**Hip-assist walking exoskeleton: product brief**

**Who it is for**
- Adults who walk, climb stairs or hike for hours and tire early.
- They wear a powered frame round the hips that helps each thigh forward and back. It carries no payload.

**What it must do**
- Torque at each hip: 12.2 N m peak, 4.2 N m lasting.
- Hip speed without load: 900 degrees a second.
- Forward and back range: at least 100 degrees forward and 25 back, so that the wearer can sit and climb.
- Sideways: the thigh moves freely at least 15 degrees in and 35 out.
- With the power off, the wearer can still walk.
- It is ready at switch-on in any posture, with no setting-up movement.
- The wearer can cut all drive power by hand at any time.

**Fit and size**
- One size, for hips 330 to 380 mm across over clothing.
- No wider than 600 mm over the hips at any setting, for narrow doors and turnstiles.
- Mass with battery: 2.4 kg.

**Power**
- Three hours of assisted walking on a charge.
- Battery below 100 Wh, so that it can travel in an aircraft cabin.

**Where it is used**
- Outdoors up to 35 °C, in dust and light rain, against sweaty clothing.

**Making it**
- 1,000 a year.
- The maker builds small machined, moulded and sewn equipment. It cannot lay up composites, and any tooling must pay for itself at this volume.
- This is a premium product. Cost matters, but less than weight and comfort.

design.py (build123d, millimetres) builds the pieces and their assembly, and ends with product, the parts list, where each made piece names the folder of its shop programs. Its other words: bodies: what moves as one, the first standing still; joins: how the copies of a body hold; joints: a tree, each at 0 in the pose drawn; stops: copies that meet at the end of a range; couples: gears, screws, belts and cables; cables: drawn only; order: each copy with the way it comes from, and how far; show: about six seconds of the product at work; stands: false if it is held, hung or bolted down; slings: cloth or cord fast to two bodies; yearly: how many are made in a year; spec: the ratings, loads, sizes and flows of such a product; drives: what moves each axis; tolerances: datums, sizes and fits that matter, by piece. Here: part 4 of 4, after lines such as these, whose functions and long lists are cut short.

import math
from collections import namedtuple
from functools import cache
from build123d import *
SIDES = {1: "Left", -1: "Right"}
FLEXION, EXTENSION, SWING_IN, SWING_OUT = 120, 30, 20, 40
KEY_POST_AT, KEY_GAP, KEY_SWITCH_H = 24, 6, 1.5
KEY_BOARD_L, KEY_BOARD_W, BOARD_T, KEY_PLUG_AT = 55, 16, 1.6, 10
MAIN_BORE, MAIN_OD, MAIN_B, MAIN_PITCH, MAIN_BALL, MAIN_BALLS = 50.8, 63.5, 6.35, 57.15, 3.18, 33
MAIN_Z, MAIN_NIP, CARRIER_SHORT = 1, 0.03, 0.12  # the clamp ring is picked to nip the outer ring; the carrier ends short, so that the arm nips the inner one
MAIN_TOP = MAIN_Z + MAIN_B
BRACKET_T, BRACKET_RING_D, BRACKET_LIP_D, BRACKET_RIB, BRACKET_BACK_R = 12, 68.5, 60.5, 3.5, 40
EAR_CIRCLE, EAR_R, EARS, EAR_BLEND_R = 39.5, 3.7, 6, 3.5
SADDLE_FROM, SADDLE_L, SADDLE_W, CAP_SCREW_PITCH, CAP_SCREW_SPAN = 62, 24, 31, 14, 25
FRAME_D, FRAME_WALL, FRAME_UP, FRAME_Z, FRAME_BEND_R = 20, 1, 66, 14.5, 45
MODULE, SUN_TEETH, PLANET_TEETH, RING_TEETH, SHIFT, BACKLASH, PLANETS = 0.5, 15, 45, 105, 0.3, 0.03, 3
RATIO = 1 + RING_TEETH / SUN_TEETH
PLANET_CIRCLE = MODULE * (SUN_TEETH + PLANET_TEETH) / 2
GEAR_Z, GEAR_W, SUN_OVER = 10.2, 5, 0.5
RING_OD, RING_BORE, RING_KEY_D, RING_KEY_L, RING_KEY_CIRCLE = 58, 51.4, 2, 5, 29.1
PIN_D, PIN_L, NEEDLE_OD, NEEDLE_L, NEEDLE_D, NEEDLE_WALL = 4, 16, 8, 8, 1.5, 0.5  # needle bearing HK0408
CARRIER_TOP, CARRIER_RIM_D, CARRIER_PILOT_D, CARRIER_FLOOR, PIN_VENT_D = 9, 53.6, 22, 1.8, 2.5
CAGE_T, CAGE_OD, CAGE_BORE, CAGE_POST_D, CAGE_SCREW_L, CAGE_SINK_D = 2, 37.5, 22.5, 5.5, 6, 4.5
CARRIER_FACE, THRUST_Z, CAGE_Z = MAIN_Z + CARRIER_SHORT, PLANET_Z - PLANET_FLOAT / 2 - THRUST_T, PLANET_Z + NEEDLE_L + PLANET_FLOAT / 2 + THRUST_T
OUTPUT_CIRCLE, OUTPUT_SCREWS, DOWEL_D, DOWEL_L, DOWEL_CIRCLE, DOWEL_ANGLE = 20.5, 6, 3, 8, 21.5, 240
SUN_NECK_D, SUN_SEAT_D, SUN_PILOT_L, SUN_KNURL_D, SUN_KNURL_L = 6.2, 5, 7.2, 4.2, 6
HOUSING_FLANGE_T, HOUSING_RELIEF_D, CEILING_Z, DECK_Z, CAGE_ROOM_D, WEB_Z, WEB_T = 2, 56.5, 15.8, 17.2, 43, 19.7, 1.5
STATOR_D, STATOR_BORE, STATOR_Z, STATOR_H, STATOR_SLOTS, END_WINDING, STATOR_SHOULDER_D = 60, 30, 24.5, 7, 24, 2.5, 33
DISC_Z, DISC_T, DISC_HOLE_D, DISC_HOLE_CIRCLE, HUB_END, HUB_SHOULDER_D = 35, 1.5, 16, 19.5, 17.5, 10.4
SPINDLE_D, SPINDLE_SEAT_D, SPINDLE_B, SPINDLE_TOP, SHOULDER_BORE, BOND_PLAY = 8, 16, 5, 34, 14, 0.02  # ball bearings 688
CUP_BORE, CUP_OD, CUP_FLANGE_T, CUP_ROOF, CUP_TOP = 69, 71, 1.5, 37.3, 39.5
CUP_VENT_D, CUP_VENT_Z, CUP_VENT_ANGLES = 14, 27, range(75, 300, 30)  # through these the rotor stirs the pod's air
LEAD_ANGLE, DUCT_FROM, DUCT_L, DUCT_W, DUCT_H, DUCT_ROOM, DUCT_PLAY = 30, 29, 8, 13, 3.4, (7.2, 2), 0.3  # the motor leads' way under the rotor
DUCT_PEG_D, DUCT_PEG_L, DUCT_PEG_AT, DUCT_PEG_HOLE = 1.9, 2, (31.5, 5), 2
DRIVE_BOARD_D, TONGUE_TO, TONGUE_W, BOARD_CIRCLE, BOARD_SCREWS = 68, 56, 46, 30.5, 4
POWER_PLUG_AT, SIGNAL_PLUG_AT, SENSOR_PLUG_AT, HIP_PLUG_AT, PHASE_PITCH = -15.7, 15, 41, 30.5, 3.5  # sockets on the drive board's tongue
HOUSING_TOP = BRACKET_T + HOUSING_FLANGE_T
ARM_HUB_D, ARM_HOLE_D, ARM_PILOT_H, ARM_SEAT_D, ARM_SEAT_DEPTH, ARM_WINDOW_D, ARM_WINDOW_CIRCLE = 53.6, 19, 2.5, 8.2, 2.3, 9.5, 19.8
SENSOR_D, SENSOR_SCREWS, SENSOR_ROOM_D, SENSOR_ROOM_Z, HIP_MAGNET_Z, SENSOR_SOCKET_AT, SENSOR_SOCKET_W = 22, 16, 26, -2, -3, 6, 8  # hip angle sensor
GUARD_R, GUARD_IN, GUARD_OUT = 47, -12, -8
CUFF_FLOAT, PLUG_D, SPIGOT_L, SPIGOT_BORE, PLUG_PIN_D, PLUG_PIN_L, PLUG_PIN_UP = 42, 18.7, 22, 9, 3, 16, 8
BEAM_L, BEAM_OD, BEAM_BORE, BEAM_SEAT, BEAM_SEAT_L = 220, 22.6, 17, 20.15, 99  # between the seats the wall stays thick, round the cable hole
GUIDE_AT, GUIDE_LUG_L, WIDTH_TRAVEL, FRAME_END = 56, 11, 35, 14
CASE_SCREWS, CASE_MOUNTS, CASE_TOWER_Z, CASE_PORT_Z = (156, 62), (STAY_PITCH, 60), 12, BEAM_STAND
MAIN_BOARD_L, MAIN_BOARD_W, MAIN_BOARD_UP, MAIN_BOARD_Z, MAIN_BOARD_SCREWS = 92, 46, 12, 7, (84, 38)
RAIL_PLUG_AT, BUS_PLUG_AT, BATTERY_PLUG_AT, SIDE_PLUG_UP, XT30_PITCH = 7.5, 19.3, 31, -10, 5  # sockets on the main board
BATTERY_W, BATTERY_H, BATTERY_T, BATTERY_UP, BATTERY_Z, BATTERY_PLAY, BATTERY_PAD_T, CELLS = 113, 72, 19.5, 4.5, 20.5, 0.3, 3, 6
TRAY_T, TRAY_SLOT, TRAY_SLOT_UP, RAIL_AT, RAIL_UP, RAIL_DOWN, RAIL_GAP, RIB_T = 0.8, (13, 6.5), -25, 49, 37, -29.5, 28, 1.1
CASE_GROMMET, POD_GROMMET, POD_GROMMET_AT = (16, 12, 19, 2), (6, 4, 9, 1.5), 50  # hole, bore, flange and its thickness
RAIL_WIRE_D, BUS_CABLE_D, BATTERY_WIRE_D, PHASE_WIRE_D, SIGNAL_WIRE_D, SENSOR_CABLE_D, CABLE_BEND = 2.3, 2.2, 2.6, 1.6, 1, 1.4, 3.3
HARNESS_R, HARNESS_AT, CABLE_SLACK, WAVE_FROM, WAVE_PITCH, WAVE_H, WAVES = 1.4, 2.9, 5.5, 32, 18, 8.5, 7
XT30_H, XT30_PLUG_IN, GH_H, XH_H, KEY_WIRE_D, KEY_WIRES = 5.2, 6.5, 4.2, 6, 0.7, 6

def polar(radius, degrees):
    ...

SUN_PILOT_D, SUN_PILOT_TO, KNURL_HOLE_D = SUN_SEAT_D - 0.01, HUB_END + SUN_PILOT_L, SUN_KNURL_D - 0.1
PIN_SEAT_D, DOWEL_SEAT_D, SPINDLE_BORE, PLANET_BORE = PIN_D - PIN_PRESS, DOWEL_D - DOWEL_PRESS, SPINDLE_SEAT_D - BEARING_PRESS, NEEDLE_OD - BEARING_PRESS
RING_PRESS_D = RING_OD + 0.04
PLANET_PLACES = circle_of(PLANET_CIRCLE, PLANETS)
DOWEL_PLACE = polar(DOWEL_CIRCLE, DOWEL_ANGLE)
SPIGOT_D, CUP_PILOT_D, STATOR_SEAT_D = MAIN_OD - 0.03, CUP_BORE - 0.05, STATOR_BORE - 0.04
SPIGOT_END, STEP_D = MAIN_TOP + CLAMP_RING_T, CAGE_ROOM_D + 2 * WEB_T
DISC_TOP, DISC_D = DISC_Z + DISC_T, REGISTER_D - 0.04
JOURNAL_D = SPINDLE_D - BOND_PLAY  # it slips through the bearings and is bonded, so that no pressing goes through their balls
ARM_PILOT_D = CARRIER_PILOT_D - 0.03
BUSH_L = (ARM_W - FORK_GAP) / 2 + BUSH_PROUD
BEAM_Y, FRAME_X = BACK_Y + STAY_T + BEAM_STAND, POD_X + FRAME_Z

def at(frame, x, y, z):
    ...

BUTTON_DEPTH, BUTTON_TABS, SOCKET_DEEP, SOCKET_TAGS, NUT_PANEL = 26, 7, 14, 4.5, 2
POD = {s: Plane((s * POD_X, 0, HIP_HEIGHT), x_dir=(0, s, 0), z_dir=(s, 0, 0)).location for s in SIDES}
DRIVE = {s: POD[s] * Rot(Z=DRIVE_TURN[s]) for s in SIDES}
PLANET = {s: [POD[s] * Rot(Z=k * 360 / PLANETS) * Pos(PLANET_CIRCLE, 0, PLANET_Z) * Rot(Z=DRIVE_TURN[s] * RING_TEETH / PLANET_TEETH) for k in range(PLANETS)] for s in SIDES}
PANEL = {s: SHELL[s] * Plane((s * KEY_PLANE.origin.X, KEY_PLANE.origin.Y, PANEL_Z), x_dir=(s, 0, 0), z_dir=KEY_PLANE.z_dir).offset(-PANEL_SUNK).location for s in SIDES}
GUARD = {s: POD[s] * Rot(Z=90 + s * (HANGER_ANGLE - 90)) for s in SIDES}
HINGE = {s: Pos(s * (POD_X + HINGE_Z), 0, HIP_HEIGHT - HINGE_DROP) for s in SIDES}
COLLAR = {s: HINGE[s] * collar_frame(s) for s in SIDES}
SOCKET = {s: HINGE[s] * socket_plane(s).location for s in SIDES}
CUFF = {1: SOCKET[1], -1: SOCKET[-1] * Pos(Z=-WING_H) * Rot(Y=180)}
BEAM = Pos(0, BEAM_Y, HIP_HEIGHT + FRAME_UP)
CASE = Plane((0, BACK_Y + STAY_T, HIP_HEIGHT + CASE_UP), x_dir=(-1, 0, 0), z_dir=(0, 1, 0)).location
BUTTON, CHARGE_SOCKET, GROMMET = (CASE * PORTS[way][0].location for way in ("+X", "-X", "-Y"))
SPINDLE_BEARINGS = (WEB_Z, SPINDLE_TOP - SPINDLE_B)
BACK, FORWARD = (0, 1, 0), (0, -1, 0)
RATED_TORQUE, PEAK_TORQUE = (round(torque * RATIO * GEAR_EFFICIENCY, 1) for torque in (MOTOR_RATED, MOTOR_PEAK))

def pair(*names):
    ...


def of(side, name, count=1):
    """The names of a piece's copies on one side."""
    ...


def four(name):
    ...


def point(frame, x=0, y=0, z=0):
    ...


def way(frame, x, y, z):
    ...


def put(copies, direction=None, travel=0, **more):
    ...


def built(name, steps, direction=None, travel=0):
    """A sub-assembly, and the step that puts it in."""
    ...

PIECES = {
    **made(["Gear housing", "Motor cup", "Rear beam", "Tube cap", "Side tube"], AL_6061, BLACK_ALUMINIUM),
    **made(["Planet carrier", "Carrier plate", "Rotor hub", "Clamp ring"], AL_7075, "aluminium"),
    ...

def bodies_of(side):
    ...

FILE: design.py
def joins_of(side):
    def join(a, b, how):
        first, second = (of(side, *((n,) if isinstance(n, str) else n)) if not isinstance(n, list) else n for n in (a, b))
        return [[first[k % len(first)], second[k % len(second)], how] for k in range(max(len(first), len(second)))]

    cover, lining = ["Belt cover-1"], ["Belt lining-1"]
    return [j for args in [
        ("Tube cap", "Side tube", "clamp"), ("Output bearing inner ring", "Planet carrier", "press"), (("Planet pin", PLANETS), "Planet carrier", "press"),
        (("Planet pin", PLANETS), "Carrier plate", "press"), (("Needle bearing cup", PLANETS), ("Planet gear", PLANETS), "press"), ("Ring gear", "Gear housing", "press"),
        (("Ring key pin", PLANETS), "Gear housing", "glue"), ("Tube liner", "Side tube", "press"), ("Harness grip", "Side tube", "press"), (("Rotor bearing outer ring", 2), "Gear housing", "press"),
        (("Rotor bearing inner ring", 2), "Rotor hub", "glue"), ("Motor stator", "Gear housing", "glue"), ("Motor rotor", "Rotor hub", "glue"), ("Sun gear", "Rotor hub", "press"),
        ("Encoder magnet", "Rotor hub", "glue"), ("Lead duct", "Gear housing", "glue"), ("Tube end cap", "thigh tube", "press"), ("Key panel", "pod shell", "glue"),
        (("Light pipe", 3), "Key panel", "glue"), ("Arm dowel", "Planet carrier", "press"), (("Hinge bush", 2), "Output arm", "press"), (("Hinge pin", 2), "thigh tube", "press"),
        (("Hinge pin", 2), "Hinge collar", "press"), ("Plug pin", "thigh tube", "press"), ("Plug pin", "Tube plug", "press"), (("Socket rivet", 4), "Cuff plate", "stake"),
        ("Hip magnet", "Output arm", "glue"),
        ("Hip pad foam", "Hip guard", "glue"),  # by self-adhesive hook and loop, so that it comes off the screws
        ("Cuff strap", "Cuff cover", "sew"),  # one end; the other closes the cuff by hook and loop
        # Cloth and foam are laminated
        ("Hip pad cover", "Hip pad foam", "glue"), ("Cuff foam", "Cuff cover", "glue"), ("Cuff lining", "Cuff foam", "glue"), ("Thigh pad", "Cuff lining", "glue"),
        ("shoulder foam", "shoulder cover", "glue"), ("Belt pocket", cover, "sew"), ("Pocket zip", "Belt pocket", "sew"), ("waist strap", cover, "sew"), ("Anchor strap", cover, "sew"),
        ("Anchor strap", lining, "sew"), ("shoulder strap", cover, "sew"), (("Cuff binding", 2), "Cuff cover", "sew"), ("shoulder binding", "shoulder cover", "sew"),
        ("shoulder sleeve", "shoulder binding", "sew"),  # the pad is not fastened to its strap, which runs through the sleeve
        # These straps are threaded round a bar, which grips them under load and lets them be set
        ("waist strap", ["Waist buckle socket-1" if side > 0 else "Waist buckle plug-1"], "tie"), ("Anchor strap", "Strap buckle socket", "tie"),
        ("shoulder strap", "Strap buckle plug", "tie"), ("Strap slider", "shoulder strap", "tie"), ("Cuff slider", "Cuff strap", "tie"),
    ] for j in join(*args)]


def joints_of(side):
    name, hip, flexing = SIDES[side].lower(), point(POD[side]), [-1, 0, 0]
    return [
        {"name": f"{name} width", "type": "slide", "on": "waist", "moves": f"{name} pod", "at": point(BEAM, side * BEAM_L / 2), "axis": [side, 0, 0], "range": [0, WIDTH_TRAVEL],
         "holds_by": ["Rear beam-1", *of(side, "Side tube")]},
        {"name": f"{name} hip", "type": "hinge", "on": f"{name} pod", "moves": f"{name} arm", "at": hip, "axis": flexing, "range": [-EXTENSION, FLEXION]},
        {"name": f"{name} rotor", "type": "hinge", "on": f"{name} pod", "moves": f"{name} rotor", "at": hip, "axis": flexing},
        *[{"name": f"{name} planet {k + 1}", "type": "hinge", "on": f"{name} arm", "moves": f"{name} planet {k + 1}", "at": point(frame), "axis": flexing} for k, frame in enumerate(PLANET[side])],
        {"name": f"{name} swing", "type": "hinge", "on": f"{name} arm", "moves": f"{name} thigh link", "at": point(HINGE[side]), "axis": [0, -side, 0], "range": [-SWING_IN, SWING_OUT],
         "holds_by": "load"},  # the wearer's thigh moves this joint and the next
        {"name": f"{name} cuff", "type": "turn-slide", "on": f"{name} thigh link", "moves": f"{name} cuff", "at": point(SOCKET[side]), "axis": way(SOCKET[side], 0, 0, -1),
         "range": {"slide": [-CUFF_FLOAT / 2, CUFF_FLOAT / 2]}, "holds_by": "load"},
    ]


def stops_of(side):
    name = SIDES[side].lower()
    return [{"joint": f"{name} {joint}", "at": value, "between": of(side, a) + of(side, b)} for joint, value, a, b in (
        ("width", 0, "Side tube", "Guide screw, thread lock"), ("width", WIDTH_TRAVEL, "Side tube", "Guide screw, thread lock"),
        ("swing", -SWING_IN, "Hinge collar", "Swing stop screw, thread lock"), ("swing", SWING_OUT, "Hinge collar", "Swing stop screw, thread lock"),
        ("cuff.slide", -CUFF_FLOAT / 2, "Cuff socket", "Tube plug"), ("cuff.slide", CUFF_FLOAT / 2, "Cuff collar", "Tube plug"))]


def couples_of(side):
    name, gears = SIDES[side].lower(), of(side, "Planet gear", PLANETS)
    return [*[{"follows": f"{name} planet {k + 1}", "drive": f"{name} hip", "ratio": -RING_TEETH / PLANET_TEETH, "between": [gear, *of(side, "Ring gear")], "planet": True} for k, gear in enumerate(gears)],
            {"follows": f"{name} rotor", "drive": f"{name} hip", "ratio": RATIO, "between": [*of(side, "Sun gear"), gears[0]], "planet": True}]


def order_of(side):
    name, out, inward, down = SIDES[side].lower(), (side, 0, 0), (-side, 0, 0), way(SOCKET[side], 0, 0, -1)
    n = lambda *args: of(side, *args)
    keys, under_keys, thigh, front = way(PANEL[side], 0, 0, 1), way(PANEL[side], 0, 0, -1), way(SOCKET[side], 0, 1, 0), way(SOCKET[side], 0, -1, 0)
    planets = [step for k in range(PLANETS) for step in built(f"{name} planet {k + 1}", [
        put([n("Planet gear", PLANETS)[k]]), put([n("Needle bearing cup", PLANETS)[k], n("Needle bearing needles", PLANETS)[k]], out, 12)], out, 15)]
    washers = n("Thrust washer", 2 * PLANETS)
    carrier = [put(n("Planet carrier")), put(n("Planet pin", PLANETS), out, 20), put(n("Arm dowel"), inward, 10), put(washers[:PLANETS], out, 15), *planets, put(washers[PLANETS:], out, 5),
               put(n("Carrier plate"), out, 10), put(n("Carrier screw, thread lock", PLANETS), out, 10),
               put(n("Output bearing inner ring") + n("Output bearing balls") + n("Output bearing outer ring"), inward, 15)]
    rotor = [put(n("Rotor hub")), put(n("Motor rotor"), inward, 20), put(n("Encoder magnet"), out, 6)]
    motor = [put(n("Gear housing")),
             *[put([n("Rotor bearing outer ring", 2)[k], n("Rotor bearing inner ring", 2)[k]], direction, 20) for k, direction in enumerate((inward, out))],
             put(n("Ring gear"), inward, 15), put(n("Ring key pin", PLANETS), inward, 15), put(n("Motor stator") + n("Motor windings"), out, 20),
             put(n("Lead duct"), path=[[side * (DUCT_PEG_L + 0.5), 0, 0], [10 * v for v in way(DRIVE[side], *polar(1, LEAD_ANGLE), 0)]]), *built(f"{name} rotor", rotor, out, 25),
             put(n("Circlip"), inward, 15), put(n("Sun gear"), inward, 25)]
    panel = [put(n("Key panel")), put(n("Light pipe", 3), keys, 8), put(n("Key mat"), under_keys, 12), put(n("Key board"), under_keys, 8), put(n("Key board screw", 2), under_keys, 8)]
    cuff = [put(n("Cuff cover")), put(n("Cuff binding", 2), in_place="wound"), put(n("Cuff slider"), way(CUFF[side], 1, 0, 0), 10), put(n("Cuff strap"), in_place="threaded"),
            put(n("Cuff plate"), thigh, 15), put(n("Cuff socket"), front, 20), put(n("Socket rivet", 4), front, 12),
            put(n("Cuff foam"), in_place="wound"), put(n("Cuff lining"), in_place="wound"), put(n("Thigh pad"), thigh, 15)]  # foam and cloth are laid in
    guard = [put(n("Hip guard")), put(n("Hanger post", 2), inward, 6), put(n("Post screw, thread lock", 2), out, 12), put(n("Hip sensor board"), out, 6), put(n("Sensor screw, thread lock", 2), out, 8)]
    leg = [put(n("Output arm")), put(n("Hip magnet"), inward, 8),
           *[put([bush], path=[[0, y * (BUSH_L + 1), 0], [0, 0, -30]]) for bush, y in zip(n("Hinge bush", 2), (1, -1))], put(n("Hinge collar"), (0, 0, -1), 30),
           put(n("thigh tube"), (0, -1, 0), 50), put(n("Hinge pin", 2), way(COLLAR[side], side, 0, 0), 25), put(n("Swing stop screw, thread lock"), (0, 0, 1), 12),
           put(n("Tube end cap"), BACK, 12), put(n("Cuff collar"), down, 45), put(n("Collar O-ring"), down, 25), put(n("Tube plug"), down, 25), put(n("Plug pin"), way(SOCKET[side], 1, 0, 0), 22)]
    pod = [put(n("pod bracket")), *built(f"{name} carrier", carrier, out, 25), put(n("Clamp ring"), out, 15), *built(f"{name} motor", motor, out, 25), put(n("Motor cup"), out, 30),
           put(n("Drive screw, thread lock", EARS), out, 30), put(n("Thermal pad"), out, 5), put(n("Drive board"), out, 10), put(n("Drive board screw, thread lock", BOARD_SCREWS), out, 8),
           *built(f"{name} side tube", [put(n("Side tube")), put(n("Tube liner"), inward, 8), put(n("Harness grip"), FORWARD, 8)], BACK, 40), put(n("Tube cap"), out, 20),
           put(n("Locating screw, thread lock"), out, 10), put(n("Tube cap screw, thread lock", 4), out, 20),
           put(n("inner shell"), inward, 40), put(n("Inner shell screw, nylon patch", 2), inward, 10), put(n("Pod grommet"), inward, 6),
           *built(f"{name} shell", [put(n("pod shell")), *built(f"{name} keys", panel, keys, 15)], out, 55), put(n("Shell screw", 4), inward, 48),
           put(n("Stop buffer", 3), inward, 10), *built(f"{name} leg", leg, inward, 20), put(n("Arm screw, thread lock", OUTPUT_SCREWS), inward, 15), *built(f"{name} guard", guard, inward, 10),
           put(n("Guard screw, thread lock", 3), inward, 20), *built(f"{name} hip pad", [put(n("Hip pad foam")), put(n("Hip pad cover"), inward, 15)], inward, 15)]
    return [*built(f"{name} pod", pod, out, 105), put(n("Guide screw, thread lock"), BACK, 20), put(n("Clamp screw", 2), (0, 0, -1), 20), put(n("Hanger washer", 2), inward, 15),
            put(n("Hanger screw, thread lock", 2), inward, 20), *built(f"{name} cuff", cuff, down, 60)]


def harness_of(side):
    n, outward = lambda *args: of(side, *args), (side, 0, 0)
    return [put(n("Belt pocket"), outward, 10), put(n("Pocket zip"), outward, 10), put(n("Anchor strap"), in_place="threaded"),
            put(n("Strap buckle socket") + n("Strap buckle plug"), along=n("Anchor strap")[0]), put(n("shoulder strap"), in_place="threaded"), put(n("Strap slider"), along=n("shoulder strap")[0]),
            *[put(n(layer), in_place="wound") for layer in ("shoulder binding", "shoulder cover", "shoulder foam", "shoulder sleeve")], put(n("waist strap"), in_place="threaded")]  # the pad's layers are laid on


REAR_ORDER = [
    put(["Rear beam-1"]), put(["Cable conduit-1"], (0, 0, 1), 10), put(["Lumbar stay-1", "Lumbar stay-2"], FORWARD, 10), put(four("Beam screw, thread lock"), FORWARD, 10),
    *built("rear housing", [
        put(["Rear housing-1"]), put(four("Threaded insert"), FORWARD, 8), put(["Grommet-1"], way(GROMMET, 0, 0, 1), 10),
        put(["Stop button-1", "Stop button cap-1"], way(BUTTON, 0, 0, 1), 40), put(["Stop button nut-1"], path=[[-32 * v for v in way(BUTTON, 0, 0, 1)], [0, 40, 0]]),
        put(["Charging socket-1"], way(CHARGE_SOCKET, 0, 0, 1), 25), put(["Charging socket nut-1"], path=[[-20 * v for v in way(CHARGE_SOCKET, 0, 0, 1)], [0, 40, 0]]),
        put(["Main board-1"], BACK, 30), put(four("Main board screw"), BACK, 30)], BACK, 30),
    *built("harness", [put(["Belt cover-1"]), put(["Belt stiffener-1"], (0, 0, 1), 140), put(["Belt foam-1"], (0, 0, 1), 140), put(["Belt lining-1"], (0, 0, 1), 140),
                       put(["Belt binding-1"], (0, 0, 1), 30), *harness_of(1), *harness_of(-1),
                       put(["Waist buckle socket-1", "Waist buckle plug-1"], along="Left waist strap-1")], FORWARD, 30),
    put(four("Belt washer"), FORWARD, 15), put(four("Belt screw, nylon patch"), FORWARD, 20),
]
# The rear housing is shut last. Each pod comes with its harness, whose plugs are drawn through beam, conduit and grommet to the main board as its tube goes in.
CLOSING_ORDER = [put(["Battery tray-1"], BACK, 20), put(["Battery-1"], BACK, 20), *built("rear cover", [put(["Rear cover-1"]), put(["Battery pad-1"], FORWARD, 25)], BACK, 35),
                 put(four("Cover screw"), BACK, 44)]


def cable(d, finish, *corners):
    """A cable that runs straight from corner to corner and bends round each. A corner is (body, place), with a radius if it is wider than the cable needs."""
    ways = [(b[1] - a[1]).normalized() for a, b in zip(corners, corners[1:])]
    stations = [(*corners[0], ways[0])]
    for (body, place, *radius), before, after in zip(corners[1:], ways, ways[1:]):
        reach = (radius[0] if radius else CABLE_BEND * d) * math.tan(math.radians(before.get_angle(after)) / 2)
        arc = Edge.make_tangent_arc(place - before * reach, before, place + after * reach)
        stations += [(body, arc @ share, arc % share) for share in ((0, 0.5, 1) if before.get_angle(after) > 60 else (0, 1))]
    stations.append((*corners[-1], ways[-1]))
    return {"d": d, "finish": finish, "through": [[body, [round(v, 2) for v in place], [round(v, 4) for v in heading]] for body, place, heading in stations]}


def strand(corners, aside):
    """The corners of one lead of a bundle, which starts so far aside of the bundle's middle."""
    ways = [(b[1] - a[1]).normalized() for a, b in zip(corners, corners[1:])]
    lead = []
    for (body, place, *radius), before, after in zip(corners, ways[:1] + ways, ways + ways[-1:]):
        shift = aside - before * (aside.dot(before + after) / before.dot(before + after))
        lead.append((body, place + shift, *radius))
        aside = shift - after * shift.dot(after)
    return lead


def in_case(*place):
    return "waist", at(CASE, *place)


BOARD_EDGE, BOARD_TOP = MAIN_BOARD_UP - MAIN_BOARD_W / 2, MAIN_BOARD_Z + BOARD_T
RED, BLACK = "#b3261e rubber", "black rubber"


def cables_of(side):
    pod, under, over = f"{SIDES[side].lower()} pod", CUP_TOP - XT30_H / 2, CUP_TOP + BOARD_T + 1.5

    def in_pod(*place):
        return pod, at(DRIVE[side], *place)

    def in_frame(angle):
        """One of the harness's three leads, from the grommet to the grip. Its waves in the side tube, and its way round the outside of the bend, are 42 mm of slack for the width setting."""
        x, end, bend = side * (FRAME_X + CABLE_SLACK), SADDLE_FROM - BEAM_Y, CABLE_BEND * RAIL_WIRE_D
        waves = [(pod, at(BEAM, side * (WAVE_FROM + k * WAVE_PITCH), 0, WAVE_H * (-1) ** k), bend) for k in range(WAVES)]
        bundle = [in_case(-side * HARNESS_AT, BOARD_EDGE - 26, CASE_PORT_Z), ("waist", at(BEAM, side * HARNESS_AT, 0, -2), bend),
                  (pod, at(BEAM, side * (WAVE_FROM - WAVE_H - 2), 0, -2), bend), *waves[:-1], (pod, at(BEAM, side * (WAVE_FROM + (WAVES - 1.5) * WAVE_PITCH), CABLE_SLACK, 0), bend),
                  (pod, at(BEAM, x, CABLE_SLACK, 0), FRAME_BEND_R + CABLE_SLACK), (pod, at(BEAM, x, end + 2 * SADDLE_L, 0)),
                  (pod, at(BEAM, side * FRAME_X, end + SADDLE_L, 0)), (pod, at(BEAM, side * FRAME_X, end - 11, 0))]
        return strand(bundle, Vector(side * polar(HARNESS_R, angle)[0], polar(HARNESS_R, angle)[1]))

    def to_plug(at_y, into, out=13):
        return in_pod(TONGUE_TO + out, at_y, under), in_pod(TONGUE_TO - into, at_y, under)

    def from_coil(aside, out):
        """Down from the coils to the housing's deck, and through the lead duct."""
        coil, duct = STATOR_Z - END_WINDING + 0.2, DECK_Z + DUCT_ROOM[1] / 2
        return [(pod, at(DRIVE[side] * Rot(Z=LEAD_ANGLE), r, aside, z)) for r, z in ((DUCT_FROM - 5.5, coil), (DUCT_FROM - 2, duct), (DUCT_FROM + DUCT_L + out, duct))]

    def on_guard(x, z):
        return pod, at(GUARD[side], x, 0, z)

    bus, rail_z, bus_z, socket_z, past_rim = -side * BUS_PLUG_AT, BOARD_TOP + XT30_H / 2, BOARD_TOP + GH_H / 2, GUARD_OUT - 1.5, GUARD_OUT + 1.2
    lay = 190 - 40 * side  # where the bundle's first lead lies round its middle
    rails = [(-side * (RAIL_PLUG_AT + k * XT30_PITCH / 2), angle, POWER_PLUG_AT - side * k * XT30_PITCH / 2, *((8, RED) if k == side else (14, BLACK))) for k, angle in ((-1, lay), (1, lay + 120))]
    under_board = [in_pod(EAR_CIRCLE, -TONGUE_W / 2, CUP_VENT_Z)] * (side > 0)
    return [
        *[cable(RAIL_WIRE_D, finish, in_case(x, BOARD_EDGE + 1.5, rail_z), in_case(x, BOARD_EDGE - 14, rail_z), *in_frame(angle), *to_plug(y, XT30_PLUG_IN, out)) for x, angle, y, out, finish in rails],
        cable(BUS_CABLE_D, "#55585e rubber", in_case(bus, BOARD_EDGE, bus_z), in_case(bus, BOARD_EDGE - 8, bus_z), in_case(bus / 2, BOARD_EDGE - 18, CASE_PORT_Z + 1), *in_frame(lay + 240),
              *to_plug(SIGNAL_PLUG_AT, 0)),
        *[cable(PHASE_WIRE_D, finish, *from_coil(aside, 5.5 + aside / 2), in_pod(TONGUE_TO + 11, k * PHASE_PITCH, DECK_Z + 1), in_pod(TONGUE_TO + 11, k * PHASE_PITCH, under),
                in_pod(TONGUE_TO - XT30_PLUG_IN, k * PHASE_PITCH, under)) for k, aside, finish in ((-1, -2.2, "#d8b400 rubber"), (0, -0.55, RED), (1, 1.1, "#1f4fa8 rubber"))],
        cable(SIGNAL_WIRE_D, "white rubber", *from_coil(2.5, 3.5), in_pod(SENSOR_PLUG_AT, TONGUE_W / 2 + 6, over), in_pod(SENSOR_PLUG_AT, TONGUE_W / 2, over)),
        cable(SENSOR_CABLE_D, BLACK, on_guard(SENSOR_SOCKET_AT + 3, socket_z), on_guard(ARM_HUB_D / 2 + 4, socket_z), on_guard(EAR_CIRCLE, past_rim), on_guard(POD_GROMMET_AT, past_rim),
              on_guard(POD_GROMMET_AT, CUP_VENT_Z), *under_board, in_pod(HIP_PLUG_AT, -TONGUE_W / 2 - 9, over), in_pod(HIP_PLUG_AT, -TONGUE_W / 2, over)),
        *[cable(KEY_WIRE_D, "#c9cbd0 rubber", *[(pod, at(PANEL[side], KEY_PLUG_AT + k, 0, -KEY_GAP - BOARD_T - z)) for z in (2.9, 7)], in_pod(TONGUE_TO + 19 + k, side * 19, over - 4 + 0.8 * k),
                in_pod(TONGUE_TO + 7 + k / 2, SIGNAL_PLUG_AT + k, over), in_pod(TONGUE_TO, SIGNAL_PLUG_AT + k, over)) for k in [n - (KEY_WIRES - 1) / 2 for n in range(KEY_WIRES)]],
    ]


def rear_cables():
    cables, plug_z, plug_y = [], BOARD_TOP + XT30_H / 2, MAIN_BOARD_UP + SIDE_PLUG_UP
    for k, finish in ((1, RED), (-1, BLACK)):
        x, y = BATTERY_PLUG_AT + k * XT30_PITCH / 2, TRAY_SLOT_UP
        cables.append(cable(BATTERY_WIRE_D, finish, in_case(x, y, BATTERY_Z), in_case(x, y, plug_z), in_case(x, BOARD_EDGE + XT30_PLUG_IN, plug_z)))
        for side, d, port, deep, pitch, high in ((1, SIGNAL_WIRE_D, BUTTON, BUTTON_DEPTH + BUTTON_TABS, 1.25, GH_H), (-1, PHASE_WIRE_D, CHARGE_SOCKET, SOCKET_DEEP + SOCKET_TAGS, 2.5, XH_H)):
            tag = [("waist", at(port, -side * 2 * (k + 1), 0, -deep - z)) for z in (0, 3)]
            cables.append(cable(d, finish, *tag, *[in_case(side * (MAIN_BOARD_L / 2 + out), plug_y + k * pitch / 2, BOARD_TOP + high / 2) for out in (3, -high / 2)]))
    return cables


def stride(left, right, seconds, swing=0):
    return {"move": {"left hip": left, "right hip": right, "left swing": swing, "right swing": swing, "left cuff.slide": -left / 25, "right cuff.slide": -right / 25}, "seconds": seconds}


def seat(d, z, band, position=None, place=(0, 0)):
    """A round seat that is held closer than the rest of its piece."""
    return {"at": [*place, z], "d": d, "size": band, **({"position": position} if position else {})}


def level(d, z, within):
    """A plane face, where that diameter crosses it."""
    return {"at": [0, d / 2, z], "place": within}


def held(*features, datums=()):
    """datums: (diameter, z) of a point on the face where the piece seats, and of one on its register."""
    return {"general": "ISO 2768-mK", "features": list(features), **({"datums": [[0, d / 2, z] for d, z in datums]} if datums else {})}


# Spigot, bearing seats and planet pins together keep each mesh within 0.08 of its centre distance, which is what the backlash allows.
MAIN_MIDDLE, SPIGOT_MIDDLE, GEAR_MIDDLE = MAIN_Z + MAIN_B / 2, (SPIGOT_END + BRACKET_T) / 2, GEAR_Z + GEAR_W / 2
TOLERANCES = {
    "Gear housing": held(seat(SPIGOT_D, SPIGOT_MIDDLE, [0, 0.019]), seat(RING_OD, GEAR_MIDDLE, "JS6", 0.02), *[seat(SPINDLE_BORE, z + SPINDLE_B / 2, "JS6", 0.02) for z in SPINDLE_BEARINGS],
                         seat(STATOR_SEAT_D, STATOR_Z + STATOR_H / 2, "js7", 0.05), seat(CUP_PILOT_D, HOUSING_TOP + 1, "js7"), level(MAIN_OD - 2.5, SPIGOT_END, 0.02),
                         datums=[(MAIN_OD + 3, BRACKET_T), (SPIGOT_D, SPIGOT_MIDDLE)]),
    "Planet carrier": held(seat(MAIN_BORE, MAIN_MIDDLE, [0, 0.019]), seat(CARRIER_PILOT_D, MAIN_MIDDLE, "H7"), *[seat(PIN_SEAT_D, MAIN_TOP, "H7", 0.03, p) for p in PLANET_PLACES],
                           seat(DOWEL_SEAT_D, CARRIER_FACE + DOWEL_L / 4, "H7", place=DOWEL_PLACE), level(MAIN_BORE + 1.5, MAIN_TOP, 0.02),
                           datums=[(2 * PLANET_CIRCLE, CARRIER_FACE), (MAIN_BORE, MAIN_MIDDLE)]),
    "Carrier plate": held(*[seat(PIN_SEAT_D, CAGE_T / 2, "H7", place=p) for p in PLANET_PLACES]),
    "Planet gear": held(seat(PLANET_BORE, NEEDLE_L / 2, "JS6")),
    "Ring gear": held(seat(RING_PRESS_D, GEAR_MIDDLE, "js5")),
    "Sun gear": held(seat(SUN_PILOT_D, HUB_END + SUN_PILOT_L / 2, "js5")),
    "Rotor hub": held(seat(JOURNAL_D, STATOR_Z, [0, 0.009]), seat(DISC_D, DISC_Z + DISC_T / 2, "js7"), seat(SUN_SEAT_D, HUB_END + SUN_PILOT_L / 2, "H7")),
    "Motor cup": held(seat(CUP_BORE, HOUSING_TOP + 1, "H8")),
    "Output arm": held(seat(ARM_PILOT_D, MAIN_Z + ARM_PILOT_H / 2, "js7")),
    **dict.fromkeys(pair("pod bracket"), held(seat(MAIN_OD, MAIN_MIDDLE, "H7"), level(MAIN_OD - 1.5, MAIN_Z, 0.02), datums=[(MAIN_OD + 3, BRACKET_T), (MAIN_OD, MAIN_MIDDLE)])),
    "together": [["Planet carrier", "Carrier plate"]],
}


def both(function):
    return [item for side in SIDES for item in function(side)]


product = {
    "name": "Hip-assist walking exoskeleton",
    "yearly": 1000,
    "pieces": PIECES,
    "bodies": {"waist": ["Rear beam-1"], "stop button": ["Stop button cap-1"], **bodies_of(1), **bodies_of(-1)},
    "joins": [*[[insert, "Rear housing-1", "press"] for insert in four("Threaded insert")],  # set hot
              ["Cable conduit-1", "Rear beam-1", "press"], ["Battery pad-1", "Rear cover-1", "glue"], ["Belt foam-1", "Belt cover-1", "glue"], ["Belt lining-1", "Belt foam-1", "glue"],
              ["Belt stiffener-1", "Belt cover-1", "sew"], ["Belt binding-1", "Belt cover-1", "sew"], *both(joins_of)],
    "slings": [[layer, "left pod", "right pod"] for layer in ("Belt cover-1", "Belt stiffener-1")],
    "joints": [*both(joints_of), {"name": "stop button", "type": "slide", "on": "waist", "moves": "stop button", "at": point(BUTTON), "axis": way(BUTTON, 0, 0, -1), "range": [0, 2.5]}],
    "stops": both(stops_of),
    "couples": both(couples_of),
    # The hips' ranges are the controller's, which slows the arm before it reaches a buffer. Gears and needles are packed with grease, which is not drawn
    "drives": [{"joint": f"{SIDES[side].lower()} hip", "by": of(side, "Motor stator") + of(side, "Motor rotor"), "rated": RATED_TORQUE, "peak": PEAK_TORQUE,
                "speed": 900, "brake": False} for side in SIDES],
    # Pack rail: the battery, 21.6 V (25.2 full), 10 A lasting and 20 A peak, through a 15 A fuse on the main board. The charging socket feeds it, 25.2 V 2 A, through a 3 A fuse and a diode.
    # Drive rail: the pack rail through a P-channel switch, whose gate goes through the stop button. Let out, the button cuts both drives and the controller: it is the power switch too.
    #   Each drive has a 7 A fuse of its own on the main board, and two single 0.75 mm2 silicone leads with XT30 plugs: 4 A, 7 A at peak torque.
    # 3.3 V, 0.6 A: a step-down converter on the main board and on each drive board, for controllers, sensors, CAN and keys. 12 V, 0.1 A: a regulator on each drive board, for the gate drivers.
    # Motor: its drive board's bridge, 5 A rated and 15 A peak, by three 0.5 mm2 leads and an MR30 plug. Thermistor: the drive board's analogue input, by a pair of its own.
    # Hip angle: the absolute sensor on the guard, over the magnet in the arm, by a three-way lead to an analogue input of the drive board. It is known at switch-on, in any pose.
    # Rotor angle: the sensor under the drive board, over the magnet. Keys and lamps: a six-way lead to the drive board, pin 1 to pin 1 on both sides. Inertial sensor: on the main board.
    # Main board to drive boards: CAN on a twisted pair with ground, 120 ohms at each drive. There is no brake and no fan: without power the hips swing freely.
    # Cables are made up with their plugs, and drawn without them; a cable of several cores is drawn as one
    "cables": rear_cables() + both(cables_of),
    "order": REAR_ORDER + both(order_of) + CLOSING_ORDER,
    "show": [stride(28, -18, 0.6), stride(-18, 28, 0.7), stride(28, -18, 0.7), stride(-18, 28, 0.7), stride(85, -10, 1), stride(-10, 85, 1.1), stride(0, 0, 0.7, 25), stride(0, 0, 0.5)],
    "tolerances": TOLERANCES,
    "stands": False,
    "spec": {"grams": 2400,
             "volts": 21.6, "run_hours": 3, "loads": [{"joint": f"{name.lower()} hip", "newton_metres": PEAK_TORQUE} for name in SIDES.values()]},
}
